**Hand-over after the visit: walking robot puppy toy**

The customer makes components for toy brands and has its own lines, tool room and hand-assembly benches. It now wants a finished toy to sell to those brands: a battery robot puppy for children of 3 to 7 that walks across the floor by itself. It will buy in whatever it does not make well.

What it must do:
- Walk forward at 25 mm/s or more on smooth indoor floors. The body itself has to move. Buyers turn down toys that only roll along.
- Bark with a moving mouth, light its eyes, and answer a stroke on the crown or a voice. Stroking must not tip it over.
- Let the head turn at least 20° each way and stay where it is left.
- Play for 40 minutes on a charge, through a micro-USB B socket, because the brands already pack that cable.

What it must survive:
- Pulls of 70 N on nose, ear and tail, and 70 N sideways on a front paw.
- A thumb pressed on an eye with 50 N.
- A fall of 850 mm onto a hard floor.
- A child holding or twisting it while it walks.

Limits:
- It must fit the brands' shelf box: 165 mm long, 110 mm wide and 185 mm high, at 320 g or less.
- The battery must be out of reach without a tool.
- The benches want one size of screw throughout.

Volume is 100,000 a year. The works cost has to stay under 5.50 euros, packing excluded. They were firm on this, and would rather lose a movement that a child can make by hand than go over it.

# The design

**1. What a child's hands ask of it**

The hardest pull is 70 N sideways on a front paw. Taken 11 mm above the floor, with the hip at 56 mm, it gives 70 × 45 = 3,150 N mm at the hip. For walking I take the full 320 g (3.14 N) on the rear wheels, dragged at a friction of 0.5 and 33 mm from the waist: 3.14 × 0.5 × 33 = 52 N mm.

**2. Walking without moving legs**

Swinging legs would turn each hip into a bearing that must carry 3,150 N mm. Driven wheels would need a gear train 47 mm long down each rear leg, and the body would stay stiff. So the body is split at the waist. One motor swings the rump, the legs are keyed, and the rear wheels turn forward only. One wheel locks while the other rolls ahead.

A crank of 3 mm throw, 14.5 mm ahead of the waist, swings the rump asin(3/14.5) = ±12°. The front axle is 49.5 mm ahead of the waist and the rear axle 18 mm behind, so the rump takes 49.5/67.5 of the 24°, or 17.6°. At half the 55 mm track that gains 8.4 mm, less up to 1.9 mm before a wheel locks. A full cycle gains 13 mm.

**3. Turning 9,000 rpm into a wiggle**

A 130 motor (0.6 mN m) lies lengthwise in the chest. Its pinion drives a crown gear, and two spur stages follow. Each stage is 9 to 36 teeth, module 0.5, so 64:1 in all and 140 rpm at the crank. At 90 % a stage the crank gets 0.6 × 64 × 0.73 = 28 N mm. The worst mid-swing position has the pin 11.5 mm from the waist: 28 × 11.5/3 = 107 N mm, twice the need. A worm at about 40 % would leave 59 N mm, too close to 52.

The waist turns on two 3 mm steel pins, one above and one below the gearbox.

**4. When the rump is held or twisted**

The last gear drives the crank through six ridges with 56° flanks, held shut by a 6 N spring, which presses with 7 N as they ride up. At a mean radius of 5.1 mm and a friction of 0.1 to 0.2 they slip at about 60 to 90 N mm. A resettable fuse guards the motor.

At the ends of the swing a twist cannot turn the crank, so the clutch does not help there. The crank's drum, 10.4 mm across, therefore bears in the case just above the yoke. A twist of 1 N m puts 70 N on the 4 mm pin, 1.6 mm below the drum: 112/6.3 = 18 MPa, against some 60 for acetal.

**5. Wheels that lock by weight**

A pawl drops between 30 ribs, so a rear wheel locks within 12°. A sprung pawl would drag on every forward step, and a roller clutch costs more. Pawl and ribs run dry, since grease would hold up so light a part. A TPE tyre gives the grip.

**6. Parts that get pulled**

- **Hip:** a 9.6 × 10 mm peg, pinched between the body shells behind a flange. The moment gives 3,150/153 = 21 MPa. The paw's 12.5 mm offset adds 6 and the pull 1, so about 28 MPa at the corner, against some 42 for ABS.
- **Tail:** 70 N on a 4.2 mm stem is 5 MPa. The TPE must hold 15.
- **Ear:** a flanged peg caught in the head's seam, about 55 mm², 1.3 MPa.
- **Nose:** one screw with 6.2 mm of bite, 1.6 MPa of shear in the ABS.
- **Eye:** a frame presses both eyes into their seats from behind. A 9 mm deep rib keeps its bridge near 11 MPa under the thumb.

**7. A neck turned by hand**

A second motor and gear train would work against the cost limit, and a child would force them. The head turns on a hollow post, a greased O-ring gives the friction, and lugs stop it at ±25° before the wires twist far.

**8. Where the weight and the wires go**

With the cell in the rump, its wires would flex at the waist 2.3 × 2,400 = 5,500 times a charge. So cell, boards, speaker, microphone and switch all sit in the head. Only the motor's two wires run down the post, to a grip on the gearbox. No wire crosses the waist.

The head overhangs the front wheels, so cell and speaker lie at its back. The middle of the touch foil is 9 mm behind the front axle.

The cell is 3.7 V, 0.4 Ah, rated for 2 A. The toy draws about 0.5 A in play and 1.4 A at most. Every plug on the main board differs in pitch or ways.

**9. The bark**

Linking the jaw to the walking motor would need a linkage through a turning neck, and the puppy could bark only while walking. A small solenoid does it instead: its spring holds the mouth shut, and when it pulls, the jaw drops 10° by its own weight.

**How the pieces are made**

- **Shells, legs, muzzle, nose, jaw, frames, neck post:** ABS, injection moulded. At 100,000 a year the tools pay. Outer walls are 1.8 mm, most ribs 1.1 mm against sink marks, with at least 0.8° of draft on ribs and bosses. Screw wells run along the mould's opening.
- **Gears, crank, pawls, wheels, yoke, gearbox:** moulded acetal, which slides well. The motor's pinion is PA6, pressed on the shaft by a plain hub.
- **Ears, tail, tyres:** moulded TPE. **Eyes:** moulded smoked PC, so the LEDs shine through.
- **Output shaft:** cold-headed steel, knurled for the crank. **Clutch spring:** coiled stainless steel. **Foam pads:** die-cut. **Boards:** FR4, etched and reflowed.
- **Bought:** motor, capacitor, solenoid, speaker, cell, microphone, LEDs, charging socket, switch, touch foil, O-ring, steel pins, and 36 tapping screws, all 2.3 × 8.

**How it goes together**

1. Screw the yoke into the lower rump, stand the lower waist pin in it, and set the rump to the lower chest.
2. Fit spring and gear on the output shaft and press on the crank. Load and close the gearbox, put the upper waist pin in its lid, and screw the gearbox into the chest.
3. Build each leg round its axle and wheel, the rear ones with a pawl. Cement and screw it, then lay it in its hip notch.
4. Pin the tail into the upper rump and close the rump. Push the post up through the upper chest, feed the motor's wires up it, and close the chest.
5. Fit collar and O-ring. Fill both head shells, lay them open beside the neck and plug in the leads, the cell last.
6. Close the head round the post with four screws.

For service, those four screws give access to the boards, and two more to the cell. A leg is cemented, so it is replaced whole.

**The brief, line by line**

- Speed 25 mm/s: 13 × 2.3 = 30 mm/s if no wheel skids; to be tested.
- Moving body: met, ±12°.
- Bark, eyes, stroke, voice: provided; response to be tested.
- No tipping: the foil's middle is behind the axle, but its front edge is about 1 mm ahead, and a corner about 5 mm with the head turned; the load that tips it there, and the drag of a stroke, forward or back, at the crown's height, have to be worked out from the centre of mass, and a hard pat tested. If the load tips it, the foil must move back; if the drag does, the front and rear wheels must stand further apart.
- Head 20°: met, 25° each way. Staying put depends on the ring; to be tested.
- 40 minutes: 0.4 Ah/0.5 A = 48 minutes, or 41 with 15 % unused; to be tested. That leaves nothing for an ageing cell, so if the measured current is no lower, the cell must be larger.
- Micro-USB B: met.
- Pulls of 70 N and thumb of 50 N: the nominal stresses worked out above are below the materials' limits; to be tested. The hip peg has the least margin, 42/28 = 1.5, and the sharp corners of its groove could use that up. They need a radius, and the peak stress there has to be worked out before release.
- Fall of 850 mm: to be tested.
- Holding and twisting: the clutch covers mid-swing and the drum the ends; to be tested.
- Size: met, 146 × 99 × 165 mm in a box of 165 × 110 × 185 mm, also with head and rump turned.
- Mass: 280 g estimated; to be weighed.
- Battery behind screws: met. One screw size: met.
- Cost: not costed, so 5.50 euros isn't shown. Bought parts, mouldings, the tools' share and bench time have to be added up before release. One walking motor, the hand-turned neck and unpowered wheels serve it.

Weak spots still open: hair or grease can hold up a pawl, though the leg closes round the wheel to about 1 mm; this has to be tested, and a clogged leg is replaced whole. The clutch's lower slip limit is only just above the 56 N mm peak I allow at the crank, so its spring must be matched to the ridges' measured friction, with slip kept below the motor's stall at 100 N mm.

design.py (build123d, millimetres) builds the pieces and their assembly, and ends with product, the parts list, where each made piece names the folder of its shop programs. Its other words: bodies: what moves as one, the first standing still; joins: how the copies of a body hold; joints: a tree, each at 0 in the pose drawn; holds_by: the pair that keeps a setting, or hand, or load; flexible: thin and springy; stops: copies that meet at the end of a range; loops: pins that close a linkage; couples: gears, screws, belts and cables; followers: pushed along until they touch; rolls: how it runs on the floor; cables: drawn only; order: each copy with the way it comes from, and how far; show: about six seconds of the product at work; along: threaded on before the wire is fixed; limbs: a latch, tab or flap that bends as part of its piece; yearly: how many are made in a year; spec: the ratings, loads, sizes and flows of such a product; drives: what moves each axis. Part 1 of 3:

FILE: design.py
"""Walking robot puppy: one motor swings the rump from side to side, and one-way rear wheels turn the wiggle into travel."""

import math
from bisect import bisect
from functools import cache

from build123d import *

# X runs from nose to tail, with the waist pivot at x = 0. Right limbs lie at +y.

# ---- Mouldings and their screws
WALL, THIN, DRAFT, LEAST_DRAFT, SHUT_OFF, PLAY = 1.8, 1.4, 1, 0.8, 3, 0.1
SCREW_D, SCREW_L, PILOT_D, CLEAR_D = 2.3, 8, 1.8, 2.6  # tapping screw 2.3 x 8
BOSS_D, WELL_D, TUBE_D, SPIGOT = 4.8, 5, 7.4, 1  # a boss's end stands in the foot of its well and locates the shells
PEG_D, PEG_L, RIB_T = 2, 3, 1.1  # locating pegs and ribs
CORNER_R, ROOT_R = 0.8, 0.5  # inside corners between walls, and the roots of ribs and bosses

# ---- Pose
WAIST_POSE, WAIST_SWING, NECK_TURN, JAW_OPEN, TAIL_FLEX = 7.5, 12, 25, 10, 20

# ---- Outer bodies. A row is (x, y0, y1, z0, z1, height of the widest line, fullness above, fullness below); 2 is an ellipse.
SKULL = ((-27, -27, 27, 17.5, 58.5, 30, 1.7, 2.35), (-16, -35, 35, 12.5, 73, 33.5, 2, 2.4), (8, -39.5, 39.5, 5, 83, 38, 1.95, 2.8),
         (32, -32, 32, 12, 76, 41.5, 1.9, 2.45), (47, 0, 0, 42, 42, 42, 2, 2.15))
MUZZLE = ((-44.5, 0, 0, 38.5, 38.5, 38.5, 2, 2.5), (-41, -15, 15, 28.5, 52, 36.5, 2, 2.5), (-34, -23, 23, 23, 57.5, 32, 1.85, 2.5), SKULL[0])
CHIN = ((-44.5, 0, 0, 33, 33, 33, 2, 2.3), (-40, -16.5, 16.5, 23, 46, 31.5, 2, 2.3), (-34, -23, 23, 19.5, 54, 31, 1.9, 2.3), SKULL[0])
NOSE = ((-55, 0, 0, 41, 41, 41, 2.4, 1.85), (-53, -8.5, 8.5, 35, 46, 42, 2.4, 1.85), (-48, -13, 13, 34.5, 48.5, 43.5, 2.4, 1.85), (-40, 0, 0, 43.5, 43.5, 43.5, 2.4, 1.85))
EAR = ((19.5, 2, 2, 45.5, 45.5, 45.5, 2.3, 2.3), (26, -3, 12.5, 41, 49.5, 45, 2.3, 2.3), (35, -3, 17.5, 40, 49.5, 44.5, 2.3, 2.3), (46, -8.5, 21, 39, 49.5, 42.5, 2.3, 2.3),
       (58, -10.5, 21, 35.5, 48, 39.5, 2.3, 2.3), (70, -8, 16.5, 29, 43, 35, 2.3, 2.3), (78, 3.5, 3.5, 31.5, 31.5, 31.5, 2.3, 2.3))
EAR_DISH = ((27, 5, 5, 40, 40, 40, 2.3, 2.3), (46, -4, 17, 32, 44.5, 38, 2.3, 2.3), (60, -6.5, 16.5, 27, 42, 34, 2.3, 2.3), (74, 4, 4, 26.5, 26.5, 26.5, 2.3, 2.3))
CHEST = ((-57, 0, 0, 62.5, 62.5, 62.5, 2.4, 2.2), (-53, -18, 18, 47, 79, 60.5, 2.5, 2.2), (-45, -22.5, 22.5, 40.5, 85.5, 57, 2.5, 2.2), (-34, -24, 24, 36.5, 87.5, 56, 2.5, 2.3),
         (-19, -25.5, 25.5, 34, 84, 56, 2.35, 2.2), (0, -25, 25, 35, 75, 56, 2.3, 2.2))
RUMP = ((-10.5, -12, 12, 33, 80.5, 56, 1.7, 1.9), (-5, -19.5, 19.5, 33, 80, 56, 1.8, 2.1), (2, -22, 22, 33.5, 79.5, 56, 2.05, 2.2), (12, -22.5, 22.5, 36, 79, 56, 2.1, 2.3),
        (25, -18, 18, 41.5, 75.5, 56, 2, 2.2), (35, 0, 0, 56, 56, 56, 2, 2.2))
# A leg's bulges, as rows (height, front, back, depth toward the body, depth outward).
FRONT_BULGES = (((33, -42, -42, 0, 0), (42, -50.5, -29.5, 4.5, 8.5), (55, -49, -26.5, 4.1, 8.7), (65.5, -36, -36, 0, 0)),
                ((13, -47, -47, 0, 0), (23, -56, -35.5, 9, 9.5), (32, -53, -36, 7.3, 8), (41, -43, -43, 0, 0)),
                ((4.5, -63.5, -35.5, 11, 10.5), (11, -65, -33.5, 12.6, 12), (20, -61.5, -35.5, 10.6, 9.8), (26.5, -47, -47, 0, 0)))
REAR_BULGES = (((34.5, 16.5, 16.5, 0, 0), (44, 6.5, 26.5, 6.6, 8.3), (57, 5, 28, 7, 8.5), (68.5, 18, 18, 0, 0)),
               ((12, 20.5, 20.5, 0, 0), (24, 10.5, 30, 8.3, 9.7), (34, 12, 30, 6.6, 8.3), (43, 22.5, 22.5, 0, 0)),
               ((4.5, 3.5, 32, 11, 11), (11, 2, 33.5, 12.4, 12.3), (20, 5.5, 32, 10.2, 10.2), (26.5, 20, 20, 0, 0)))
# The tail's sections: a point on its inner edge, one on its outer edge, and half its thickness.
TAIL = (((25.5, 78.8), (28.7, 76.6), 2), ((27, 83), (32.3, 79), 2.8), ((29.8, 87.3), (37.6, 81.8), 3.6), ((32.4, 91.5), (42.3, 88.3), 4.2), ((33.3, 95.8), (44.4, 97), 4.6),
        ((32.6, 98.2), (41, 107), 5), ((30.5, 99.4), (33.5, 112.8), 5.3), ((26.5, 98.6), (26.8, 112.6), 5.5), ((22.8, 99.8), (22.8, 109.8), 4.2), ((20.8, 103), (20.8, 106.4), 1.4))
TUFTS = ((34.5, 110.8, 25, 11), (40.3, 104.5, 68, 12), (43.2, 95.8, 100, 13), (26.3, 110.6, -12, 10))  # x, z, slope, length
TUFT_W, TUFT_H = 6.4, 5.6

# ---- Head, in its own frame: the origin is the middle of the collar's foot, and the shells part at x = 0
NECK_AT, NECK_LEAN, SNOUT_LEAN = (-37, 0, 81.2), 11, 15
FACET = SKULL[0][0]  # the flat front of the skull, on which muzzle and jaw sit
LIP_H, LIP_T = 1.2, 0.7
HEAD_SCREWS = ((1, 17.3, 72), (-10, 24.5, 24.3))
EYE_AT, EYE_YAW, EYE_PITCH, EYE_D, EYE_RISE = (-26.3, 23, 54), 41, 19, 26.5, 4
EYE_RIM_D, EYE_DEPTH, SOCKET_D, SOCKET_RISE = 30.4, 2.4, 54, 2.4
FRAME_X, FRAME_CUP, FRAME_SCREW_Z, LED_D = -13, (9.8, 13.8), (47, 60), 3
MOUTH = ((0, 23.4), (5, 21.5), (12, 20.7), (20, 21.3), (30, 23.4))  # the upper lip: y, z
PALATE_T, SOUND_SLOT = 1.8, (10, 6)  # the slot lets sound through to the microphone
JAW_RIM = ((-28, 23.6), (-34.5, 21.4), (-42, 18.9), (-48, 18), (-60, 17.6))  # the lower lip: x, z
JAW_PIVOT, JAW_PIN_D, JAW_PIN_L, JAW_LIFT = (-28.4, 0, 17.5), 4, 15.4, 6
LEVER_W, LEVER_H, LEVER_X, CHANNEL_W = 10, 5.5, (-44, -16.4), 5
SOLENOID, PLUNGER_X, PLUNGER_D, PLUNGER_STROKE, TONGUE_Z = (10, 12, 15), -19, 4, 1.65, 29  # open-frame solenoid 0415
KEEPER_X, KEEPER_W, KEEPER_WALL, KEEPER_T, MUZZLE_SCREW = -29.2, 10.6, 2.6, 3, (13, 32)
RAIL_H, RAIL_Y = 0.6, 3.8  # two rails hold the solenoid off the rounded floor of its pocket
NOSE_SCREW, NOSE_BACK, NOSTRIL, NOSTRIL_D = (-45.5, 0, 42), -46.3, (3.8, 37), 2.6
NOSE_CREASE = (0.7, 0.35, 42)  # width, depth, upper end
MIC_D, MIC_L, MIC_X, MIC_Z, MIC_GRIP, SOUND_D = 7, 3.5, -34.6, 36.5, 0.3, 5
EAR_AT, EAR_LEAN, EAR_NECK, EAR_NECK_R = (0, 34.4, 60), 25, (7, 10), 2
EAR_FLANGE, EAR_FLANGE_T, EAR_GRIP = (11, 18), 4, 0.15  # the shells lie between a flange and a shoulder of this size, and squeeze the soft peg
EAR_CORE = (2, 5)  # a slot that cores the thick root, too narrow to let the peg fold
PAD_SIZE, PAD_X, PAD_T, PAD_LEAD = (20, 25), 12, 0.15, (8, -6, 80.1)  # behind the front axle, so that a pat does not tip the puppy
GRILLE_Z, GRILLE_D, GRILLE_RINGS = 43, 1.3, ((0, 1), (4.3, 6), (9, 8))  # radius, holes
SPEAKER_D, SPEAKER_X, SPEAKER_H, MAGNET_D = 28, 30.5, 5, 13
HOLDER_WALL = 1.2
CELL, CELL_Z = (5, 25, 32), 44.5  # lithium polymer cell 502530 with its protection circuit
FOAM, FOAM_T, FOAM_FITTED = (22, 24), 1.5, 1
BOARD_T, BOARD_R, MAIN_BOARD, MAIN_SCREW_Y = 1, 2, (44, 34), 17.5
# Sockets on the main board: place, number of ways, pitch and height. The cell has a JST PH for 2 A, the motor a latching JST GH and the others JST SH,
# both for 1 A. No two have the same pitch and number of ways, so each lead fits only its own
SOCKETS = {"cell": (-5, 11, 3, 2, 8), "port": (-13.5, -13, 3, 1, 4.3), "motor": (-4.5, -13.35, 2, 1.25, 4.1), "speaker": (6, 13, 2, 1, 4.3), "face": (8, -13, 8, 1, 4.3), "touch": (17, 13, 4, 1, 4.3)}
PORT_LEADS, PORT_PITCH, WIRE_D, LED_PITCH = (0.5, -4.3), 3.6, 0.8, 2.5
HARNESS_GRIP, HARNESS_GRIP_H = (-8, 49), 4.5  # a fork on the eye frame grips the face's eight wires
PORT_X, PORT_BOARD, PORT_Z, PORT_SCREW = 16.5, (34, 13), 20.5, (13.5, 23.5)
USB_AT, USB_SHELL, USB_L, USB_BAY, USB_PLAY = (-10.5, 16.8), (8, 2.9), 5, (11.5, 7), 0.3  # micro-USB B socket over its flared mouth, and room for its plug
SWITCH_AT, SWITCH_BODY, SWITCH_LEVER, SWITCH_TRAVEL, SLIDER = (4.5, 21.7), (8.6, 4.3, 4.7), (2, 4), 2, (5, 4.6, 8.7)  # slide switch SS12D07
SLIDER_WINGS = (10.2, 2, 3.5)

# ---- Neck
COLLAR_D, COLLAR_H = (33.5, 23.5), 5.8
COLLAR_RIBS = 12
POST_D, POST_NECK_D, POST_HEAD_D, POST_FOOT_D, POST_BORE_D = 17, 13, 16.6, 23, 8
DECK, POST_FOOT_T, POST_TOP, LEDGE_Z, STOP_W, STOP_H, KEY_W, KEY_L = 3, 2.5, 13.8, (7.7, 10.8), 3, 2, 3, 2.8
RING_CORD, RING_SQUEEZE, RING_Z = 1.5, 0.15, 6.7  # O-ring 17 x 1.5: the head turns at about 0.025 N m

# ---- Torso
SEAM_Z, JOINT_Z = 56, 50.5
CHEST_SEAM = ((-53, 62.3), (-47.5, SEAM_Z))
CHEST_RIM = ((-13, 31), (-10, 36), (-6.2, 40.5), (-2.6, 47), (-1, SEAM_Z), (-1.8, 62), (-4.4, 68.5), (-8.5, 75.5), (-14.5, 84))
RUMP_RIM_LOW = ((-10.8, 30), (-7.5, 36), (-3.9, 40), (-3.3, 44), (-2.6, SEAM_Z))
RUMP_RIM_HIGH = ((-4.3, SEAM_Z), (-4.7, 65), (-6.8, 69), (-8.2, 74), (-10.3, 84))
CHEST_SCREWS, RUMP_SCREWS = ((-28, 18), (-11.3, 17.3)), ((4.5, 16), (26, 8.5))
BIB_DEPTH, BIB_AT, BIB_LEAN, BIB = 0.5, (-37, 0, 78.2), 17, ((0, -7), (8, -6.5), (11.5, -4), (14, -1), (18, 0))
TAIL_ROOT, TAIL_LEAN, TAIL_FOOT_D, TAIL_STEM_D = (25, 0, 74.7), 35, 9.4, 4.2
TAIL_SHANK, TAIL_END_Z, TAIL_SOCKET_WALL, TAIL_PIN_Z, TAIL_DRAW = (6, 6.6), 59, 1.4, 64.5, 0.2  # a cross pin draws the foot onto its seat

# ---- Legs and wheels
TRACK, WHEEL_D, WHEEL_W, SOLE_Z, AXLE_D, AXLE_L, WHEEL_BORE = 55, 18, 12, 2, 2, 18, 2.2
FRONT_LEG = dict(bulges=FRONT_BULGES, hip=-37, seat=22.8, wheel=-49.5, screw=(-40, 45), pegs=((-45, 28), (-61.5, 13)))
REAR_LEG = dict(bulges=REAR_BULGES, hip=15, seat=20.2, wheel=18, screw=(16.5, 45), pegs=((20.5, 29), (6, 13)))
SOLE_RISE, SOLE_R, HIP_SEAT, HIP_SEAT_R = 16, 3, 12, 7
HIP_PEG, HIP_FLANGE, HIP_FLANGE_T, HIP_FLANGE_R, HIP_WALL, HIP_WALL_W = (9.6, 10), (10.2, 13.8), 3, 2, 2.6, 12.4  # 70 N across a paw puts 21 MPa in the peg
RIBS, RIB_D, RIB_ROOT_D, RIB_GAP, TYRE_W, TYRE_BORE, TYRE_GRIP, TYRE_LIP = 30, 17.2, 15.3, (1.15, 0.75), 4, 14.8, 0.2, 0.55
PAWL_AT, PAWL_TIP_ANGLE, PAWL_T, PAWL_Y, PAWL_PIN_D, PAWL_HUB_D = (6.8, 10.3), 78, 2.2, 2.7, 3, 5.2  # from the axle
PAWL_LIFT, PAWL_STOP = 15, (3.1, 13.3)

# ---- Drive
MODULE, PINION_TEETH, WHEEL_TEETH, SHIFT, SHAFT_D = 0.5, 9, 36, 0.3, 2
# Addendum and dedendum in modules, and backlash. The wheels' long teeth keep the contact ratio over 1.1 with all play taken up.
TOOTH = {PINION_TEETH: (0.95, 1.4, 0.01), WHEEL_TEETH: (1.2, 1.25, 0.06)}
CENTRES = MODULE * (PINION_TEETH + WHEEL_TEETH) / 2
HUB_GRIP, RUNNING, BORE_SEAT = 0.03, 0.1, 2.8  # hubs are pressed on knurls; a deep blind bore is straight only at its seat
STAGE = WHEEL_TEETH / PINION_TEETH  # three stages give 64 : 1
CRANK_X, THROW, CRANK_PIN_D, DRUM_D, DRUM_Z = -14.5, 3, 4, 10.4, 40.3
LAY_X, LAY_Z, LAY_SHAFT_Z, LAY_SHAFT_L, GATE_POCKET = CRANK_X + CENTRES, (46.4, 50.4, 55.6, 57.6), 44, 22, 0.4
MOTOR_X, MOTOR_Z, MOTOR, MOTOR_NOSE, MOTOR_BELL, MOTOR_SHAFT_L = -26.4, 62.5, (25, 20, 15), (6, 1.6), (10, 2), 8  # motor 130
CAN_R = 1.5  # where the flats of the motor's drawn can run into its round
PINION_X, PINION_W, PINION_HUB_D, PINION_CAP = -24.6, 2.4, 5.4, 1.2
CASE_Z, CASE_R, CASE_TOP, CASE_WALL = 43, 9.8, 67.2, 1.6
CASE_SCREWS, CASE_EARS, CASE_PEGS = ((-44, 14.2), (-44, -14.2), (10.4, 0)), (-19.3, 14.2), (-33, 13)
CLUTCH_Z, CLUTCH_R, CLUTCH_TEETH, CLUTCH_TOOTH = (44.6, 46.6), (4.2, 6), 6, (2.4, 1.6, 0.6)  # the ridges' flanks rise at 56 degrees
OUTPUT_TOP, SPRING_D, SPRING_WIRE, SPRING_L, SPRING_FREE = 49.4, 5.2, 0.5, 4.6, 9.2
OUTPUT_D, KNURL_D, SHAFT_FOOT, SHAFT_COLLAR, SHAFT_TOP = 3, 2.5, 41.9, (5.6, 0.9), 67
CROWN_Z, CROWN_R, CROWN_TOOTH, CROWN_HUB = (55.4, 58.3, 59.45), (8.7, 9.5), (1.1, 0.21, 1.25), (4, 64.6)
CROWN_FLOAT = 0.3  # end play of crank, shaft and crown gear under the lid
PIN_D, PIN_L, PIN_Z, PIVOT_TOP, PIVOT_FLOAT = 3, 10, (35.1, 66.5), 71, 0.3
GRIP_X, GRIP_SLOT, GRIP_H = -41, 1.5, 2.2  # a fork on the lid grips the motor's wires
YOKE_Z, YOKE_T, YOKE_W, YOKE_PAD_Z, YOKE_SCREW = 37.4, 2.6, (11, 12), 46, (16, 4.5)
YOKE_RAMP = ((5.5, 0), (9, 2.3), (12.4, YOKE_PAD_Z - YOKE_Z))  # x, rise

# ---- Frames and sizes that follow
HEAD = Pos(NECK_AT) * Rot(0, -NECK_LEAN, 0)
REAR = Rot(0, 0, WAIST_POSE)
NECK_PLANE = Plane(HEAD)
SNOUT_PLANE = Plane(Rot(0, -SNOUT_LEAN, 0))
EAR_PLANE = Plane((0, 0, 0), (0, 0, 1), (0, 1, 0))
EAR_SEAT = Plane(Pos(EAR_AT) * Rot(EAR_LEAN - 90, 0, 0))
LEG_PLANE = Plane((0, TRACK / 2, 0), (0, 0, 1), (0, 1, 0))
TAIL_PLANE = Plane(Pos(TAIL_ROOT) * Rot(0, TAIL_LEAN, 0))
SIDES = (1, -1)
TRAY_X = SPEAKER_X - SPEAKER_H - FOAM_FITTED
CELL_X = TRAY_X - THIN - CELL[0]
MAIN_X = CELL_X - FOAM_FITTED
POCKET = (CELL[1] + 1, CELL[2] + 1)
LEVER_Z = JAW_PIVOT[2] - LEVER_H / 2
CHANNEL_Z = LEVER_Z + WALL
KEEPER_ROOF = JAW_PIVOT[2] + (LEVER_X[1] - JAW_PIVOT[0]) * math.sin(math.radians(JAW_OPEN)) + LEVER_H / 2 * math.cos(math.radians(JAW_OPEN))
SOLENOID_Z = KEEPER_ROOF + KEEPER_WALL
KEEPER_DEPTH = PLUNGER_X + SOLENOID[0] / 2 + RAIL_H - KEEPER_X
CRADLE_TOP = MOTOR_Z + MOTOR[2] / 2 + WALL
COLLAR_Z = OUTPUT_TOP + SPRING_L
EYE_R = (EYE_D**2 / 4 + EYE_RISE**2) / (2 * EYE_RISE)
CRANK_POSE = WAIST_POSE - math.degrees(math.asin(-CRANK_X * math.sin(math.radians(WAIST_POSE)) / THROW))


# ======== Sculpted bodies


def smooth(knots, table, x):
    """The row at x, on smooth curves through the table's rows."""
    steps = [b - a for a, b in zip(knots, knots[1:])]
    k = min(max(bisect(knots, x) - 1, 0), len(steps) - 1)
    t, h, row = (x - knots[k]) / steps[k], steps[k], []
    for column in zip(*table):
        rates = [(b - a) / s for a, b, s in zip(column, column[1:], steps)]
        inner = [(p * v + q * u) / (u + v) for p, q, u, v in zip(rates, rates[1:], steps, steps[1:])]
        slopes = [2 * rates[0] - inner[0], *inner, 2 * rates[-1] - inner[-1]]
        row.append((1 - t) ** 2 * ((1 + 2 * t) * column[k] + t * h * slopes[k]) + t * t * ((3 - 2 * t) * column[k + 1] + (t - 1) * h * slopes[k + 1]))
    return row


def section_at(rows, x):
    """Middle, half width, widest line, heights above and below it, and fullness. Sizes run on as squares, so that a row of no size ends in a dome."""
    full = [r for r in rows if r[4] > r[3]]
    table = []
    for row in rows:
        _, y0, y1, z0, z1, mid, up, down = row
        near = min(full, key=lambda r: abs(r[0] - row[0]))
        table.append(((y0 + y1) / 2, (y1 - y0) ** 2 / 4, mid, (z1 - z0) ** 2, (near[4] - near[5]) / (near[4] - near[3]), up, down))
    y, width, mid, height, share, up, down = smooth([r[0] for r in rows], table, x)
    return y, math.sqrt(width), mid, math.sqrt(height) * share, math.sqrt(height) * (1 - share), up, down


def skin_point(x, section, angle):
    y, half, mid, above, below, up, down = section
    c, s = math.cos(angle), math.sin(angle)
    high, n = (above, up) if s > 0 else (below, down)
    r = (abs(c) ** n + abs(s) ** n) ** (-1 / n)
    return Vector(x, y + half * r * c, mid + high * r * s)


@cache
def skin_wires(rows, inset, count, around=20):
    domed = [r[4] == r[3] for r in (rows[0], rows[-1])]
    x0, x1 = rows[0][0] - 1.5 * (not domed[0]), rows[-1][0] + 1.5 * (not domed[1])
    a0, a1 = (0 if domed[0] else 1.1), math.pi - (0 if domed[1] else 1.1)
    b0, b1 = a0 + 0.08 * domed[0], a1 - 0.08 * domed[1]
    wires = []
    for k in range(count):
        turn = b0 + (b1 - b0) * k / (count - 1)
        xs = [x0 + (x1 - x0) * (math.cos(a0) - math.cos(turn + d)) / (math.cos(a0) - math.cos(a1)) for d in (0, -0.01, 0.01)]
        here, before, after = [(x, section_at(rows, x)) for x in xs]
        points = []
        for j in range(around):
            angle = 2 * math.pi * j / around - math.pi / 2
            along = skin_point(*after, angle) - skin_point(*before, angle)
            normal = (skin_point(*here, angle + 0.1) - skin_point(*here, angle - 0.1)).cross(along).normalized()
            points.append(skin_point(*here, angle) - normal * inset)
        if k in (0, count - 1):
            flat = sum(p.X for p in points) / around
            points = [Vector(flat, p.Y, p.Z) for p in points]
        wires.append(Wire([Edge.make_spline(points, periodic=True, parameters=list(range(around + 1)))]))
    return Solid.make_loft(wires)


def skin(rows, inset=0, at=Plane.XY, count=21):
    """The solid lofted through rows, or the one that lies inset inside it. An end that is no dome runs on a little, to be cut."""
    return skin_wires(rows, inset, count).moved(at.location)


# ======== Features


def slope(degrees):
    return math.tan(math.radians(degrees))


def along_x(x, y=0, z=0, way=1):
    """A plane that looks along X; its own x is the product's y."""
    return Plane((x, y, z), (0, 1, 0), (way, 0, 0))


def along_y(x, y, z, way=1):
    return Plane((x, y, z), (1, 0, 0), (0, way, 0))


def along_z(x, y, z, way=1):
    return Plane((x, y, z), (1, 0, 0), (0, 0, way))


def rod(at, d, start, end, draft=0):
    """A round of diameter d at start, which widens by its draft toward end."""
    wide = d + 2 * abs(end - start) * slope(draft)
    low, high = (d, wide) if end > start else (wide, d)
    base = at.offset(min(start, end))
    return Solid.make_cone(low / 2, high / 2, abs(end - start), base) if draft else Solid.make_cylinder(d / 2, abs(end - start), base)


def block(at, size, start, end, draft=DRAFT, r=0):
    """A box with corner radius r, of the given size at start, which widens by its draft toward end."""
    with BuildPart() as part:
        for level, grown in ((start, 0), (end, abs(end - start) * slope(draft))):
            with BuildSketch(at.offset(level)):
                if r:
                    RectangleRounded(size[0] + 2 * grown, size[1] + 2 * grown, r + grown)
                else:
                    Rectangle(size[0] + 2 * grown, size[1] + 2 * grown)
        loft(ruled=True)
    return part.part


def tub(at, size, floor, mouth, floor_r, r=0, draft=DRAFT):
    """A block that is rounded along its floor too: a pocket, or the wall round one."""
    with BuildPart() as part:
        add(block(at, size, floor, mouth, draft, r or floor_r + 0.1))
        fillet(part.faces().sort_by_distance(at.offset(floor).origin)[0].edges(), floor_r)
    return part.part


def side_prism(corners, curve=(), half=70, at=Plane.XZ):
    """A side outline carried across the product: a spline through curve, closed by straight lines through corners."""
    with BuildPart() as part:
        with BuildSketch(at):
            with BuildLine():
                if curve:
                    Spline(*curve)
                    Polyline(curve[-1], *corners, curve[0])
                else:
                    Polyline(*corners, close=True)
            make_face()
        extrude(amount=half, both=True)
    return part.part


def turned(profile, at=Plane.XY):
    """A profile of (radius, height) revolved about the plane's axis."""
    with BuildPart() as part:
        with BuildSketch(Plane(at.origin, at.x_dir, -at.y_dir)):
            Polygon(*profile, align=None)
        revolve(axis=Axis(at.origin, at.z_dir))
    return part.part


# A screw's plane lies on the end of its boss and looks toward the screw's head.
def boss(at, length):
    return rod(at, BOSS_D, 0, -length, LEAST_DRAFT)


def pilot(at, grip=WALL):
    depth = SCREW_L - grip + 0.7
    taper = depth / 2 * slope(LEAST_DRAFT)
    return turned([(0, 0.1), (SCREW_D / 2 + 0.1, 0.1), (PILOT_D / 2 + taper, -0.3), (PILOT_D / 2 - taper, -depth), (0, -depth)], at)


def tube(at, length):
    return rod(at, TUBE_D, -SPIGOT, length, LEAST_DRAFT)


def well(at, length):
    mouth, foot = WELL_D / 2 + length * slope(LEAST_DRAFT), BOSS_D / 2 + PLAY
    return turned([(0, length), (mouth, length), (WELL_D / 2, WALL), (CLEAR_D / 2, WALL), (CLEAR_D / 2, 0), (foot, 0), (foot + 0.2, -SPIGOT - 0.1), (0, -SPIGOT - 0.1)], at)


def cut(*tools):
    add(list(tools), mode=Mode.SUBTRACT)


def inside_corners(part, longer=0):
    """The sharp inside edges of part that are longer than that."""
    def is_corner(edge):
        middle = edge @ 0.5
        normals = [face.normal_at(middle) for face, edges in rims if edge in edges]
        return len(normals) == 2 and normals[0].get_angle(normals[1]) > 50 and part.is_inside(middle + (normals[0] - normals[1]).normalized() * 0.04)

    rims = [(face, set(face.edges())) for face in part.faces()]
    return part.edges().filter_by(lambda edge: edge.length > longer and is_corner(edge))


# ======== Head

FACET_PLANE = Plane(SNOUT_PLANE.location * along_x(FACET).location)
HEAD_SCREW_PLANES = [along_x(x, s * y, z) for x, y, z in HEAD_SCREWS for s in SIDES]
FRAME_SCREW_PLANES = [along_x(FRAME_X, 0, z) for z in FRAME_SCREW_Z]
MUZZLE_SCREW_PLANES = [along_x(KEEPER_X - THIN, s * MUZZLE_SCREW[0], MUZZLE_SCREW[1]) for s in SIDES]
NOSE_SCREW_PLANE = along_x(*NOSE_SCREW)
MIC_PLANE = along_x(MIC_X, 0, MIC_Z)
MAIN_SCREW_PLANES = [along_x(MAIN_X + THIN, s * MAIN_SCREW_Y, GRILLE_Z, -1) for s in SIDES]
PORT_SCREW_PLANES = [along_x(PORT_X, s * PORT_SCREW[0], PORT_SCREW[1], -1) for s in SIDES]


def eye_plane(side):
    yaw, pitch = math.radians(EYE_YAW), math.radians(EYE_PITCH)
    look = Vector(-math.cos(yaw) * math.cos(pitch), side * math.sin(yaw) * math.cos(pitch), math.sin(pitch))
    return Plane((EYE_AT[0], side * EYE_AT[1], EYE_AT[2]), Vector(0, 0, 1).cross(look), look)


def socket(side, inset=0):
    """The shallow dish round an eye."""
    return turned([(0, -inset), (EYE_D / 2 - 1, -inset - 0.15), (SOCKET_D / 2, SOCKET_RISE - inset), (SOCKET_D / 2, 12), (0, 12)], eye_plane(side))


def eye_seat(side):
    """The eye's dome with its play: the face is open where it lies."""
    with BuildPart() as seat:
        with BuildSketch(Plane(eye_plane(side).location * Plane.XZ.location)):
            with BuildLine():
                low = -EYE_DEPTH - 0.5
                edge = math.sqrt((EYE_R + 0.05) ** 2 - (EYE_R - EYE_RISE + low) ** 2)
                RadiusArc((0, EYE_RISE + 0.05), (edge, low), EYE_R + 0.05)
                Polyline((edge, low), (0, low), (0, EYE_RISE + 0.05))
            make_face()
        revolve(axis=Axis(eye_plane(side).origin, eye_plane(side).z_dir))
    return seat.part


def ear_hole(side):
    return block(along_y(0, side * EAR_AT[1], EAR_AT[2], side), EAR_NECK, -8, 8, 0, EAR_NECK_R)


def neck_bore():
    ring_r, ledge_r = POST_D / 2 + RING_CORD - RING_SQUEEZE, POST_NECK_D / 2 + 0.2
    return turned([(0, 0), (ring_r, 0), (ring_r, LEDGE_Z[0] - 0.1), (ledge_r, LEDGE_Z[0] + 0.1), (ledge_r, 12), (0, 12)])


def jaw_window():
    """The jaw's lever goes in high, where its pins pass the cross, and drops to its pivot"""
    x, _, z = JAW_PIVOT
    with BuildPart() as window:
        with BuildSketch(along_x(x - 12)):
            with Locations((0, z + JAW_LIFT / 2 - 0.3)):
                RectangleRounded(KEEPER_W + 0.2, LEVER_H + JAW_LIFT + 1.6, 0.4)
            with Locations((0, z + JAW_LIFT)):
                RectangleRounded(JAW_PIN_L + 0.8, JAW_PIN_D + 1, 0.8)
        extrude(amount=13)
    return window.part


@cache
def skull():
    with BuildPart() as outer:
        add(skin(SKULL, 0, SNOUT_PLANE))
        split(bisect_by=FACET_PLANE)
        cut(*[socket(s) for s in SIDES])
        add(turned([(0, COLLAR_H + 0.05), (COLLAR_D[1] / 2 - 3, COLLAR_H + 0.05), (COLLAR_D[1] / 2, COLLAR_H + 0.2), (COLLAR_D[1] / 2 + 0.3, 7.5), (COLLAR_D[1] / 2 + 3, 12), (0, 12)]))
    return outer.part


@cache
def skull_room(inset=WALL):
    with BuildPart() as room:
        add(skin(SKULL, inset, SNOUT_PLANE))
        split(bisect_by=FACET_PLANE.offset(inset))
        cut(*[socket(s, inset) for s in SIDES])
    return room.part


def neck_ledge(way):
    """The floor that runs in the neck post's groove"""
    return block(along_x(0, 0, LEDGE_Z[1] / 2, way), (COLLAR_D[1] - 1, LEDGE_Z[1]), -1, 26)


def neck_stop(way):
    """The lug that runs in a notch of the post's head"""
    return block(along_x(way * (POST_NECK_D / 2 + 0.3), 0, LEDGE_Z[1], way), (STOP_W, 2 * STOP_H), 0, 25, LEAST_DRAFT)


def skull_outline(inset):
    with BuildPart() as body:
        add(skin(SKULL, inset, SNOUT_PLANE))
        split(bisect_by=Plane.YZ)
    return body.faces().filter_by(Plane.YZ)[0]


def seam_lip(grown):
    """The rear shell's tongue over the crown and down both cheeks; grown, it is the face's rebate."""
    with BuildPart() as lip:
        extrude(skull_outline(WALL - LIP_T - 0.15 - grown), LIP_H + grown, (-1, 0, 0))
        if not grown:
            extrude(skull_outline(WALL - 0.15), LIP_H, (-1, 0, 0), mode=Mode.SUBTRACT)
        split(bisect_by=Plane.XY.offset(LEDGE_Z[1] + 3 - 3 * grown))
    return lip.part


def make_face_shell():
    with BuildPart() as room:
        add(skull_room())
        cut(neck_ledge(-1), neck_stop(-1), *[boss(p, 32) for p in HEAD_SCREW_PLANES + FRAME_SCREW_PLANES])
        cut(*[rod(p, TUBE_D + 0.6, THIN, -10, DRAFT) for p in MUZZLE_SCREW_PLANES])
        cut(rod(MIC_PLANE, MIC_D + 2 * THIN, MIC_L - 0.3, -5, DRAFT))  # the microphone's pocket
        cut(block(along_x(PLUNGER_X - SOLENOID[0] / 2 - PLAY, 0, TONGUE_Z), (7, THIN), 0, -12, LEAST_DRAFT))  # keeps the solenoid in the keeper
    with BuildPart() as face:
        add(skull())
        split(bisect_by=Plane.YZ, keep=Keep.BOTTOM)
        cut(room.part)
        cut(seam_lip(PLAY))
        add([rod(p, BOSS_D, 0, -SPIGOT - LIP_H - 0.5, LEAST_DRAFT) for p in HEAD_SCREW_PLANES[:2]])
        cut(neck_bore(), jaw_window(), *[eye_seat(s) for s in SIDES], *[ear_hole(s) for s in SIDES])
        cut(*[pilot(p, THIN) for p in HEAD_SCREW_PLANES + FRAME_SCREW_PLANES])
        cut(rod(MIC_PLANE, MIC_D - MIC_GRIP, 0, MIC_L), rod(MIC_PLANE, SOUND_D, -6, 0))
        for p in MUZZLE_SCREW_PLANES:
            cut(rod(p, BOSS_D + 2 * PLAY, 0, -9, DRAFT), rod(p, CLEAR_D, -1, 3))
    return face.part


def usb_bay(grown=0):
    return block(along_x(PORT_X + USB_L - grown, USB_AT[0], USB_AT[1] + 0.8), [v + 2 * grown for v in USB_BAY], 0, 12, DRAFT, 1.5 + grown)


def usb_window():
    """It narrows toward the bay, and so leads the socket in."""
    return block(along_x(PORT_X + USB_L, *USB_AT), [v + 2 * USB_PLAY for v in USB_SHELL], 0.1, -USB_L, SHUT_OFF, 0.6)


def grille():
    holes = []
    for radius, count in GRILLE_RINGS:
        turns = [2 * math.pi * k / count for k in range(count)]
        holes += [rod(along_x(SPEAKER_X + 1, radius * math.sin(t), GRILLE_Z + radius * math.cos(t)), GRILLE_D, 0, 8) for t in turns]
    return holes


def make_rear_head_shell():
    speaker = along_x(SPEAKER_X, 0, GRILLE_Z)
    with BuildPart() as seat:
        add(rod(speaker, SPEAKER_D + 2.8, -2.5, 8, DRAFT))
        cut(rod(speaker, SPEAKER_D + 0.2, 0, -3, DRAFT), rod(speaker, SPEAKER_D - 2, -1, 9, -DRAFT))
    with BuildPart() as room:
        add(skull_room())
        cut(neck_ledge(1), seat.part, usb_bay(1.2), *[tube(p, 44) for p in HEAD_SCREW_PLANES])
        cut(neck_stop(1))
        _, y, z = HEAD_SCREWS[1]  # ribs tie the long lower wells to cheek and throat
        cut(*[block(along_x(1, s * (y + aside), z - down), size, 0, 25, LEAST_DRAFT) for s in SIDES for aside, down, size in ((0, 8, (RIB_T, 16)), (8, 0, (16, RIB_T)))])
        cut(*[boss(p, 18) for p in MAIN_SCREW_PLANES + PORT_SCREW_PLANES])
    with BuildPart() as shell:
        add(skull())
        split(bisect_by=Plane.YZ)
        add(block(along_x(PORT_X + USB_L, USB_AT[0], USB_AT[1] - 1), (USB_BAY[0] - 1, USB_BAY[1]), 0, -9, DRAFT, 1.5))
        cut(room.part)
        add(seam_lip(0))
        add([rod(p, TUBE_D, -SPIGOT, -p.origin.X, LEAST_DRAFT) for p in HEAD_SCREW_PLANES[2:]])
        cut(neck_bore(), usb_bay(), *grille(), *[ear_hole(s) for s in SIDES], *[well(p, 44) for p in HEAD_SCREW_PLANES])
        cut(usb_window())
        cut(block(along_x(PORT_X + 7, *SWITCH_AT), (SLIDER[0] + SWITCH_TRAVEL + 0.8, SLIDER[1] + 0.8), 0, 10, 0, 0.5))
        cut(*[pilot(p, BOARD_T + THIN) for p in MAIN_SCREW_PLANES], *[pilot(p, BOARD_T) for p in PORT_SCREW_PLANES])
    return shell.part


def mouth(chords=None, up=0, rise=SHUT_OFF):
    """All that lies under the upper lip and the palate; the mould's parting follows it in chords."""
    with BuildPart() as under:
        with BuildSketch(along_x(-70)):
            with BuildLine():
                lip = Polyline(*chords) if chords else Spline(*MOUTH)
                Polyline(lip @ 1, (70, MOUTH[-1][1]), (70, -30), (0, -30), lip @ 0)
            make_face()
            mirror(about=Plane.YZ)
        extrude(amount=70, dir=(1, 0, slope(rise)))
    return under.part.moved(Pos(0, 0, up - 27 * slope(rise)))


def make_muzzle():
    with BuildPart() as palate:
        add(mouth(up=PALATE_T, rise=-LEAST_DRAFT))
        fillet(palate.edges().filter_by_position(Axis.Y, -0.1, 0.1).sort_by(Axis.Z)[-1], 2)
    with BuildPart() as bosses:
        add([rod(NOSE_SCREW_PLANE, TUBE_D + 0.4, WALL, -10, DRAFT), *[boss(p, 24) for p in MUZZLE_SCREW_PLANES]])
        y, z = MUZZLE_SCREW  # two ribs lead a pull on the nose to the screws
        add([block(along_x(NOSE_SCREW[0] + 5, 0, z, -1), (2 * y, RIB_T), 0, 15, LEAST_DRAFT), block(along_x(NOSE_SCREW[0] + 1.5, 0, z + 3.5, -1), (RIB_T, 7), 0, 12, LEAST_DRAFT)])
        fillet(inside_corners(bosses.part, 5), ROOT_R)
    with BuildPart() as room:
        add(skin(MUZZLE, WALL, SNOUT_PLANE))
        cut(palate.part)
        fillet(room.edges(Select.NEW).sort_by(SortBy.LENGTH)[-2:], CORNER_R)
        cut(bosses.part)
    with BuildPart() as muzzle:
        add(skin(MUZZLE, 0, SNOUT_PLANE))
        split(bisect_by=FACET_PLANE, keep=Keep.BOTTOM)
        cut(room.part)
        fillet(inside_corners(muzzle.part, 5), ROOT_R)
        cut(mouth(), block(along_x(FACET - SOUND_SLOT[1] - 7, 0, MOUTH[0][1]), (SOUND_SLOT[0], 8), 0, 10, DRAFT))
        add([boss(p, 8) for p in MUZZLE_SCREW_PLANES])
        cut(rod(NOSE_SCREW_PLANE, BOSS_D + 2 * PLAY, 0, -10, DRAFT), rod(NOSE_SCREW_PLANE, CLEAR_D, -1, 3), *[pilot(p, 2 * THIN) for p in MUZZLE_SCREW_PLANES])
    return muzzle.part


def nose_bed():
    return skin(MUZZLE, -0.05, SNOUT_PLANE)


def make_nose():
    width, depth, top = NOSE_CREASE
    with BuildPart() as crease:
        add(block(along_x(NOSE[0][0] - 1, 0, top - 5), (width, 10), 4, 0, SHUT_OFF, width / 2 - 0.05))
        cut(skin(NOSE, count=13).moved(Pos(depth, 0, 0)))
    with BuildPart() as nose:
        add(skin(NOSE, count=13))
        split(bisect_by=along_x(NOSE_BACK), keep=Keep.BOTTOM)
        cut(nose_bed(), crease.part)
        add(boss(NOSE_SCREW_PLANE, 7.5))
        cut(pilot(NOSE_SCREW_PLANE), *[rod(along_x(-60, s * NOSTRIL[0], NOSTRIL[1]), NOSTRIL_D, 0, 12) for s in SIDES])
    return nose.part


JAW_BACK = Plane((-35.2, 0, 22), (0, 1, 0), (1, 0, slope(SNOUT_LEAN - 4)))  # leaves the chin room to drop


def under_lever(z):
    return block(along_z(JAW_PIVOT[0], 0, z), (11, LEVER_W + 0.6), 0, -20, SHUT_OFF)


def jaw_channel(grown=0):
    return block(along_z(LEVER_X[1] - 9, 0, CHANNEL_Z - grown), (28 + 2 * grown, CHANNEL_W - 0.4 + 2 * grown), 0, LEVER_H, DRAFT, 2)


def make_jaw():
    """Its lever is a channel, in which the solenoid's plunger stands. The keeper's floor is the upper stop, and its roof the lower one"""
    x, top = JAW_PIVOT[0], LEVER_Z + LEVER_H
    with BuildPart() as tongue:  # the lever's root in the chin
        add(block(along_z(LEVER_X[0] + 10, 0, top), (20, LEVER_W), 0, -14, DRAFT, LEVER_W / 2 - 0.2))
        cut(block(along_z(LEVER_X[0] + 5.2, 0, top), (6, CHANNEL_W + 0.4), 1, -15, -DRAFT, 2))
    with BuildPart() as room:
        add(skin(CHIN, WALL, SNOUT_PLANE))
        cut(tongue.part)
    with BuildPart() as jaw:
        add(skin(CHIN, 0, SNOUT_PLANE))
        split(bisect_by=JAW_BACK, keep=Keep.BOTTOM)
        cut(room.part)
        cut(side_prism([(-60, 70), (-28, 70)], JAW_RIM), under_lever(LEVER_Z))
        with BuildSketch(along_x(x - 7, 0, JAW_PIVOT[2])):
            RectangleRounded(LEVER_W - 0.2, LEVER_H, CORNER_R)
        extrude(amount=LEVER_X[1] - x + 7)
        add(rod(along_y(*JAW_PIVOT), JAW_PIN_D - 2 * PLAY, -JAW_PIN_L / 2, JAW_PIN_L / 2))
        cut(jaw_channel())
        ramp = [(LEVER_X[1] - 1.6, CHANNEL_Z), (LEVER_X[1], CHANNEL_Z - 0.8), (LEVER_X[1], CHANNEL_Z)]  # lifts the plunger as the keeper slides on
        cut(side_prism(ramp, half=CHANNEL_W / 2 - 0.2))
    return jaw.part


def keeper_room():
    return tub(along_x(KEEPER_X, 0, (LEVER_Z + KEEPER_ROOF) / 2), (KEEPER_W - 0.4, KEEPER_ROOF - LEVER_Z), KEEPER_DEPTH, -1, CORNER_R, draft=LEAST_DRAFT)


def keeper_slot():
    """The bearing of the jaw's pins, open toward the face."""
    with BuildPart() as slot:
        with BuildSketch(Plane.XZ):
            SlotCenterPoint((JAW_PIVOT[0] - 2, JAW_PIVOT[2]), (JAW_PIVOT[0], JAW_PIVOT[2]), JAW_PIN_D)
        extrude(amount=JAW_PIN_L, both=True)
    return slot.part


def solenoid_pocket():
    """Open toward the face, with a slot below for the plunger and one above for the wires."""
    middle, high = along_x(KEEPER_X, 0, SOLENOID_Z + SOLENOID[2] / 2), SOLENOID[2] + 2 * KEEPER_WALL + 2
    with BuildPart() as pocket:
        add(tub(middle, (SOLENOID[1] + PLAY, SOLENOID[2] + PLAY), KEEPER_DEPTH, -1, CORNER_R, draft=LEAST_DRAFT))
        add(tub(middle, (PLUNGER_D + 0.6, high), PLUNGER_X - KEEPER_X + PLUNGER_D / 2 + 0.3, -1, CORNER_R, draft=SHUT_OFF))
        cut(*[block(middle.shift_origin(middle.origin + (0, s * RAIL_Y, 0)), (RIB_T, SOLENOID[2] - 4), KEEPER_DEPTH - RAIL_H, KEEPER_DEPTH + 1, SHUT_OFF, 0.5) for s in SIDES])
    return pocket.part


def make_jaw_keeper():
    """Carries the jaw's pins and stops, and the solenoid"""
    low, top = LEVER_Z - THIN, SOLENOID_Z + SOLENOID[2] + WALL
    with BuildPart() as keeper:
        add(tub(along_x(KEEPER_X, 0, (low + top) / 2), (KEEPER_W + 2 * KEEPER_WALL - 0.6, top - low - 0.2), KEEPER_DEPTH + THIN, 0, CORNER_R + THIN, draft=LEAST_DRAFT))
        add(block(along_x(KEEPER_X + KEEPER_T, 0, MUZZLE_SCREW[1]), (2 * MUZZLE_SCREW[0] + 8, 12), 0, -KEEPER_T, LEAST_DRAFT, 3))
        fillet(inside_corners(keeper.part), CORNER_R)
        cut(keeper_room(), keeper_slot(), solenoid_pocket())
        for p in MUZZLE_SCREW_PLANES:
            cut(rod(p, CLEAR_D, 0, 4), rod(p, WELL_D, 2 * THIN, 6))
    return keeper.part


def make_eye():
    def height(radius, r):
        return math.sqrt(radius**2 - r**2) - EYE_R + EYE_RISE

    rim, bore = EYE_RIM_D / 2, EYE_D / 2 - 1.5
    with BuildPart() as eye:
        with BuildSketch(Plane.XZ):
            with BuildLine():
                RadiusArc((0, EYE_RISE), (rim, height(EYE_R, rim)), EYE_R)
                Polyline((rim, height(EYE_R, rim)), (rim, -EYE_DEPTH), (bore + 0.3, -EYE_DEPTH), (bore, height(EYE_R - WALL, bore)))
                RadiusArc((bore, height(EYE_R - WALL, bore)), (0, EYE_RISE - WALL), WALL - EYE_R)
                Line((0, EYE_RISE - WALL), (0, EYE_RISE))
            make_face()
        revolve(axis=Axis.Z)
    return eye.part


def led_plane(side):
    back = eye_plane(side).offset(-EYE_DEPTH).origin
    return along_x(FRAME_X + THIN, back.Y, back.Z, -1)


def make_eye_frame():
    """Two light boxes that press the eyes into their seats"""
    cups = []
    for s in SIDES:
        look, led = eye_plane(s).z_dir, led_plane(s)
        mouth_plane = Plane(led.origin, (0, look.Y, look.Z), led.z_dir)
        with BuildPart() as cup:
            for inset, levels, mode in ((0, (0, 28), Mode.ADD), (WALL, (THIN, 29), Mode.SUBTRACT)):
                for level in levels:
                    with BuildSketch(mouth_plane.offset(level)):
                        narrowed = inset + level * slope(LEAST_DRAFT) * (-1 if inset else 1)
                        Ellipse(FRAME_CUP[0] - narrowed, FRAME_CUP[1] - narrowed)
                loft(ruled=True, mode=mode)
            split(bisect_by=eye_plane(s).offset(-EYE_DEPTH), keep=Keep.BOTTOM)
            add(rod(led, LED_D + 2.6, 3, 0, DRAFT))
        cups.append(cup.part)
    with BuildPart() as frame:
        with BuildSketch(along_x(FRAME_X)):
            with Locations((0, sum(FRAME_SCREW_Z) / 2)):
                RectangleRounded(2 * led_plane(1).origin.Y - 6, FRAME_SCREW_Z[1] - FRAME_SCREW_Z[0] + 7, 3)
        extrude(amount=THIN)
        add(block(along_x(FRAME_X, 0, sum(FRAME_SCREW_Z) / 2, -1), (24, THIN), 9, 0, LEAST_DRAFT))  # stiffens the bridge against a thumb on an eye
        add(cups)
        fillet(inside_corners(frame.part, 5), CORNER_R)
        y, z = HARNESS_GRIP
        add([block(along_x(FRAME_X + THIN, y + s * (GRIP_SLOT + THIN) / 2, z), (THIN - 0.1, 2.4), HARNESS_GRIP_H, 0, LEAST_DRAFT) for s in SIDES])
        cut(*[rod(led_plane(s), LED_D + PLAY, -1, 4) for s in SIDES], *[rod(p, CLEAR_D, -1, 3) for p in FRAME_SCREW_PLANES])
    return frame.part


@cache
def make_right_ear():
    seat, stem = EAR_SEAT, along_y(*EAR_AT)
    with BuildPart() as shoulder:
        add(block(stem, EAR_FLANGE, -5, 12, DRAFT, EAR_NECK_R + 1))
        split(bisect_by=seat.offset(-0.1))
    with BuildPart() as dish:
        add(skin(EAR_DISH, 0, EAR_PLANE, 11))
        cut(shoulder.part)
    with BuildPart() as flange:  # it lies on the inside of both head shells
        add(block(stem, EAR_FLANGE, -14, 4, 0, EAR_NECK_R + 1))
        add(skin(SKULL, WALL, SNOUT_PLANE), mode=Mode.INTERSECT)
        split(bisect_by=seat.offset(-WALL - EAR_FLANGE_T))
    with BuildPart() as peg:
        add(block(stem, [v + 2 * EAR_GRIP for v in EAR_NECK], -10, 4, 0, EAR_NECK_R + EAR_GRIP))
        split(bisect_by=seat.offset(-WALL - EAR_FLANGE_T / 2))
        add(flange.part)
    with BuildPart() as ear:
        add(skin(EAR, 0, EAR_PLANE, 19))
        cut(dish.part)
        add(peg.part)
        with BuildPart(mode=Mode.ADD):
            add(shoulder.part)
            split(bisect_by=seat.offset(3), keep=Keep.BOTTOM)
        cut(block(stem, EAR_CORE, 7, -12, DRAFT, 0.9))
    return ear.part


def make_left_ear():
    return mirror(make_right_ear(), Plane.XZ)

def cell_pocket():
    return tub(along_x(MAIN_X, 0, CELL_Z), POCKET, CELL[0] + FOAM_FITTED, -1, HOLDER_WALL / 2, CORNER_R)


def lead_notch():
    """The cell's leads leave its pocket here."""
    return block(along_x(MAIN_X, 0, CELL_Z + POCKET[1] / 2), (6, 5), 3, -1, 5)


def make_speaker_holder():
    """Presses the speaker into its seat, and is the cell's pocket"""
    with BuildPart() as holder:
        add(tub(along_x(MAIN_X, 0, CELL_Z), [v + 2 * HOLDER_WALL for v in POCKET], TRAY_X - MAIN_X, 0, 1.5 * HOLDER_WALL, CORNER_R + HOLDER_WALL))
        with BuildSketch(along_x(MAIN_X, 0, GRILLE_Z)):
            SlotCenterToCenter(2 * MAIN_SCREW_Y, 7)
            with GridLocations(2 * MAIN_SCREW_Y, 0, 2, 1):
                Circle(CLEAR_D / 2, mode=Mode.SUBTRACT)
        extrude(amount=THIN)
        fillet(inside_corners(holder.part), HOLDER_WALL / 2)
        cut(cell_pocket(), lead_notch())
    return holder.part


def make_foam_pad():
    """One lies on the cell and one behind the speaker, each squeezed by a third. Drawn as it is cut"""
    with BuildPart() as pad:
        with BuildSketch():
            RectangleRounded(*FOAM, 2)
        extrude(amount=FOAM_T)
    return pad.part


def make_main_board():
    with BuildPart() as board:
        with BuildSketch():
            RectangleRounded(*MAIN_BOARD, BOARD_R)
            with Locations(*[(s * MAIN_SCREW_Y, GRILLE_Z - CELL_Z) for s in SIDES]):
                Circle(CLEAR_D / 2, mode=Mode.SUBTRACT)
        extrude(amount=BOARD_T)
    return board.part


def make_port_board():
    with BuildPart() as board:
        with BuildSketch():
            RectangleRounded(*PORT_BOARD, BOARD_R)
            with Locations(*[(s * PORT_SCREW[0], PORT_SCREW[1] - PORT_Z) for s in SIDES]):
                Circle(CLEAR_D / 2, mode=Mode.SUBTRACT)
        extrude(amount=BOARD_T)
    return board.part


def make_switch_slider():
    with BuildPart() as slider:
        add(block(Plane.XY, SLIDER[:2], 0, SLIDER[2] + 2, -LEAST_DRAFT, 0.5))
        split(bisect_by=Plane((0, 0, SLIDER[2]), (1, 0, 0), (0, -slope(30), 1)), keep=Keep.BOTTOM)
        add(block(Plane.XY, SLIDER_WINGS[:2], 0, SLIDER_WINGS[2], -LEAST_DRAFT, 0.5))  # wings keep it behind its window
        cut(block(Plane.XY, [SWITCH_LEVER[0] + 2 * PLAY] * 2, SWITCH_LEVER[1] + 0.5, -1, LEAST_DRAFT))
    return slider.part


# ======== Neck


def make_collar():
    """Ribs in its hollow carry the head when it is pulled aside."""
    (foot, top), bore = [d / 2 for d in COLLAR_D], POST_D / 2 + 0.15
    with BuildPart() as hollow:
        add(turned([(bore + WALL, 0), (bore + WALL + 0.1, COLLAR_H / 2), (top - 0.2, COLLAR_H / 2), (foot - 3.1, 0.3), (foot - 3, 0)]))
        cut(*[block(Plane(Rot(0, 0, 360 * k / COLLAR_RIBS) * Pos(top, 0, 0)), (10, RIB_T), 0, COLLAR_H) for k in range(COLLAR_RIBS)])
    with BuildPart() as collar:
        add(turned([(foot, 0), (foot, 0.5), (top, COLLAR_H), (bore, COLLAR_H), (bore + 0.1, 0)]))
        cut(hollow.part)
    return collar.part


def make_neck_post():
    """Keyed in the chest; the head turns in its groove, and the motor's wires run through it"""
    foot, stem, neck, head, bore = [d / 2 for d in (POST_FOOT_D, POST_D, POST_NECK_D, POST_HEAD_D, POST_BORE_D)]
    low, notch = -DECK - POST_FOOT_T, NECK_TURN + math.degrees(math.atan(STOP_W / 2 / (neck + 0.3)))
    with BuildPart() as post:
        add(turned([(stem - 2, low - 0.2), (foot, low), (foot, -DECK - 0.2), (stem, -DECK - 0.05), (stem, LEDGE_Z[0] - 0.3), (neck, LEDGE_Z[0] - 0.2),
                    (neck, LEDGE_Z[1] + 0.2), (head, LEDGE_Z[1] + 0.3), (head, POST_TOP - 0.2), (bore, POST_TOP), (bore + 0.1, LEDGE_Z[0] - 1.5), (stem - 2.2, LEDGE_Z[0] - 3.5)]))
        add([block(along_x(s * (stem + KEY_L), 0, -DECK / 2 - 0.4, -s), (KEY_W, DECK + 0.4), 0, KEY_L + 0.5, 0) for s in SIDES])
        with BuildSketch(Plane.XY.offset(LEDGE_Z[1])):
            with PolarLocations(0, 2):
                Polygon((0, 0), (foot, -foot * slope(notch)), (foot, foot * slope(notch)), align=None)
            Circle(neck, mode=Mode.SUBTRACT)
        extrude(amount=POST_TOP, mode=Mode.SUBTRACT)
    return post.part


# ======== Torso

CHEST_SCREW_PLANES = [along_z(x, s * y, JOINT_Z, -1) for x, y in CHEST_SCREWS for s in SIDES]
RUMP_SCREW_PLANES = [along_z(x, s * y, JOINT_Z, -1) for x, y in RUMP_SCREWS for s in SIDES]
CASE_EAR_PLANES = [along_z(CASE_EARS[0], s * CASE_EARS[1], MOTOR_Z - WALL) for s in SIDES]
TAIL_PIN_PLANE = along_x(TAIL_ROOT[0] - PIN_L / 2, 0, TAIL_PIN_Z)
YOKE_SCREW_PLANES = [along_z(YOKE_SCREW[0], s * YOKE_SCREW[1], YOKE_PAD_Z) for s in SIDES]


def hip_seats(leg, way, inset=0):
    """The recesses in which the thighs lie; way is 1 in an upper shell and -1 in a lower one."""
    return [block(along_z(leg["hip"], s * (leg["seat"] + 20), SEAM_Z, way), (HIP_SEAT + 2 * (HIP_SEAT_R - 1 + inset), 40 + 2 * inset), -8, 30, LEAST_DRAFT, HIP_SEAT_R + inset) for s in SIDES]


def hip_pads(leg, way):
    """The seats are thicker where the flanges of the legs bear"""
    return [block(along_z(leg["hip"], s * (leg["seat"] - HIP_WALL / 2), SEAM_Z, way), (HIP_WALL_W, HIP_WALL), -8, 30, LEAST_DRAFT, 0.7) for s in SIDES]


def hip_notches(leg, way):
    return [block(along_z(leg["hip"], s * leg["seat"], SEAM_Z, way), (HIP_PEG[0] + PLAY, 9), HIP_PEG[1] / 2, -1, SHUT_OFF) for s in SIDES]


def hip_braces(leg, inner):
    """Ribs that tie the seats to the roof of an upper shell, from over the flanges in to y = inner"""
    low = SEAM_Z + HIP_FLANGE[1] / 2 + 0.5
    return [block(along_z(leg["hip"], s * (inner + 6), low), (RIB_T, 12), 0, 22, LEAST_DRAFT) for s in SIDES]


def below_chest_seam():
    return side_prism([(-90, CHEST_SEAM[0][1]), *CHEST_SEAM, (40, SEAM_Z), (40, -10), (-90, -10)])


def behind_chest_rim():
    return side_prism([(CHEST_RIM[-1][0], 130), (60, 130), (60, -20), (CHEST_RIM[0][0], -20)], CHEST_RIM)


def before_rump_rim(rim):
    return side_prism([(rim[-1][0], 130), (-60, 130), (-60, -20), (rim[0][0], -20), *rim])


def bib():
    """The shallow recess round the collar, with its tongue down the chest."""
    frame = Plane(Pos(BIB_AT) * Rot(0, -BIB_LEAN, 0))
    with BuildPart() as recess:
        with BuildSketch(Plane(frame.location * along_x(-3).location)):
            with BuildLine():
                Spline(*[(-y, z) for y, z in BIB[:0:-1]], *BIB)
                Polyline(BIB[-1], (BIB[-1][0], 5), (-BIB[-1][0], 5), (-BIB[-1][0], 0))
            make_face()
        extrude(amount=-30)
        add(block(frame, (70, 70), -0.2, 20, 0))
        cut(skin(CHEST, BIB_DEPTH))
    return recess.part


def post_hole():
    with BuildPart() as hole:
        add(rod(NECK_PLANE, POST_D + 2 * PLAY, -DECK - 1, 2))
        add(block(NECK_PLANE, (POST_D + 2 * KEY_L + 0.4, KEY_W + 2 * PLAY), -DECK - 1, 2, 0))
    return hole.part


def make_upper_chest():
    with BuildPart() as room:
        add(skin(CHEST, WALL))
        split(bisect_by=NECK_PLANE.offset(-DECK), keep=Keep.BOTTOM)
        split(bisect_by=Plane((CHEST[0][0] + WALL + 0.2, 0, CHEST_SEAM[0][1]), z_dir=(1, 0, -slope(SHUT_OFF))))  # draft behind the breast
        cut(*hip_seats(FRONT_LEG, 1, WALL), *[boss(p, 35) for p in CHEST_SCREW_PLANES])
        cut(*hip_pads(FRONT_LEG, 1), *hip_braces(FRONT_LEG, CASE_SCREWS[0][1] + 1.8))
        cut(block(along_z(MOTOR_X - MOTOR[0], 0, CRADLE_TOP + PLAY), (RIB_T, 10), 0, 10, LEAST_DRAFT))  # holds the motor end of the gearbox down
        cut(block(along_z(CASE_EARS[0] - 1, 0, CASE_TOP + 1.5), (RIB_T, 52), 0, 18, LEAST_DRAFT))  # a bulkhead behind the neck
        cut(*[block(along_z(x, s * (y + 4), SEAM_Z + 0.5), (RIB_T, 8), 0, 25, LEAST_DRAFT) for x, y in CHEST_SCREWS for s in SIDES])  # ribs tie the bosses to the flanks
    with BuildPart() as shell:
        add(skin(CHEST))
        cut(bib())
        split(bisect_by=NECK_PLANE, keep=Keep.BOTTOM)
        cut(below_chest_seam(), behind_chest_rim(), *hip_seats(FRONT_LEG, 1))
        cut(room.part)
        add([boss(p, SEAM_Z - JOINT_Z) for p in CHEST_SCREW_PLANES])
        cut(post_hole(), *hip_notches(FRONT_LEG, 1), *[pilot(p) for p in CHEST_SCREW_PLANES])
    return shell.part


def rib(start, end, top, short=0):
    """An upright rib between two points in plan, from top down to the floor; it stops short of the second."""
    a, b = Vector(*start, top), Vector(*end, top)
    b -= (b - a).normalized() * short
    return block(Plane((a + b) / 2, b - a, (0, 0, 1)), ((b - a).length, RIB_T), 0, -26, LEAST_DRAFT)
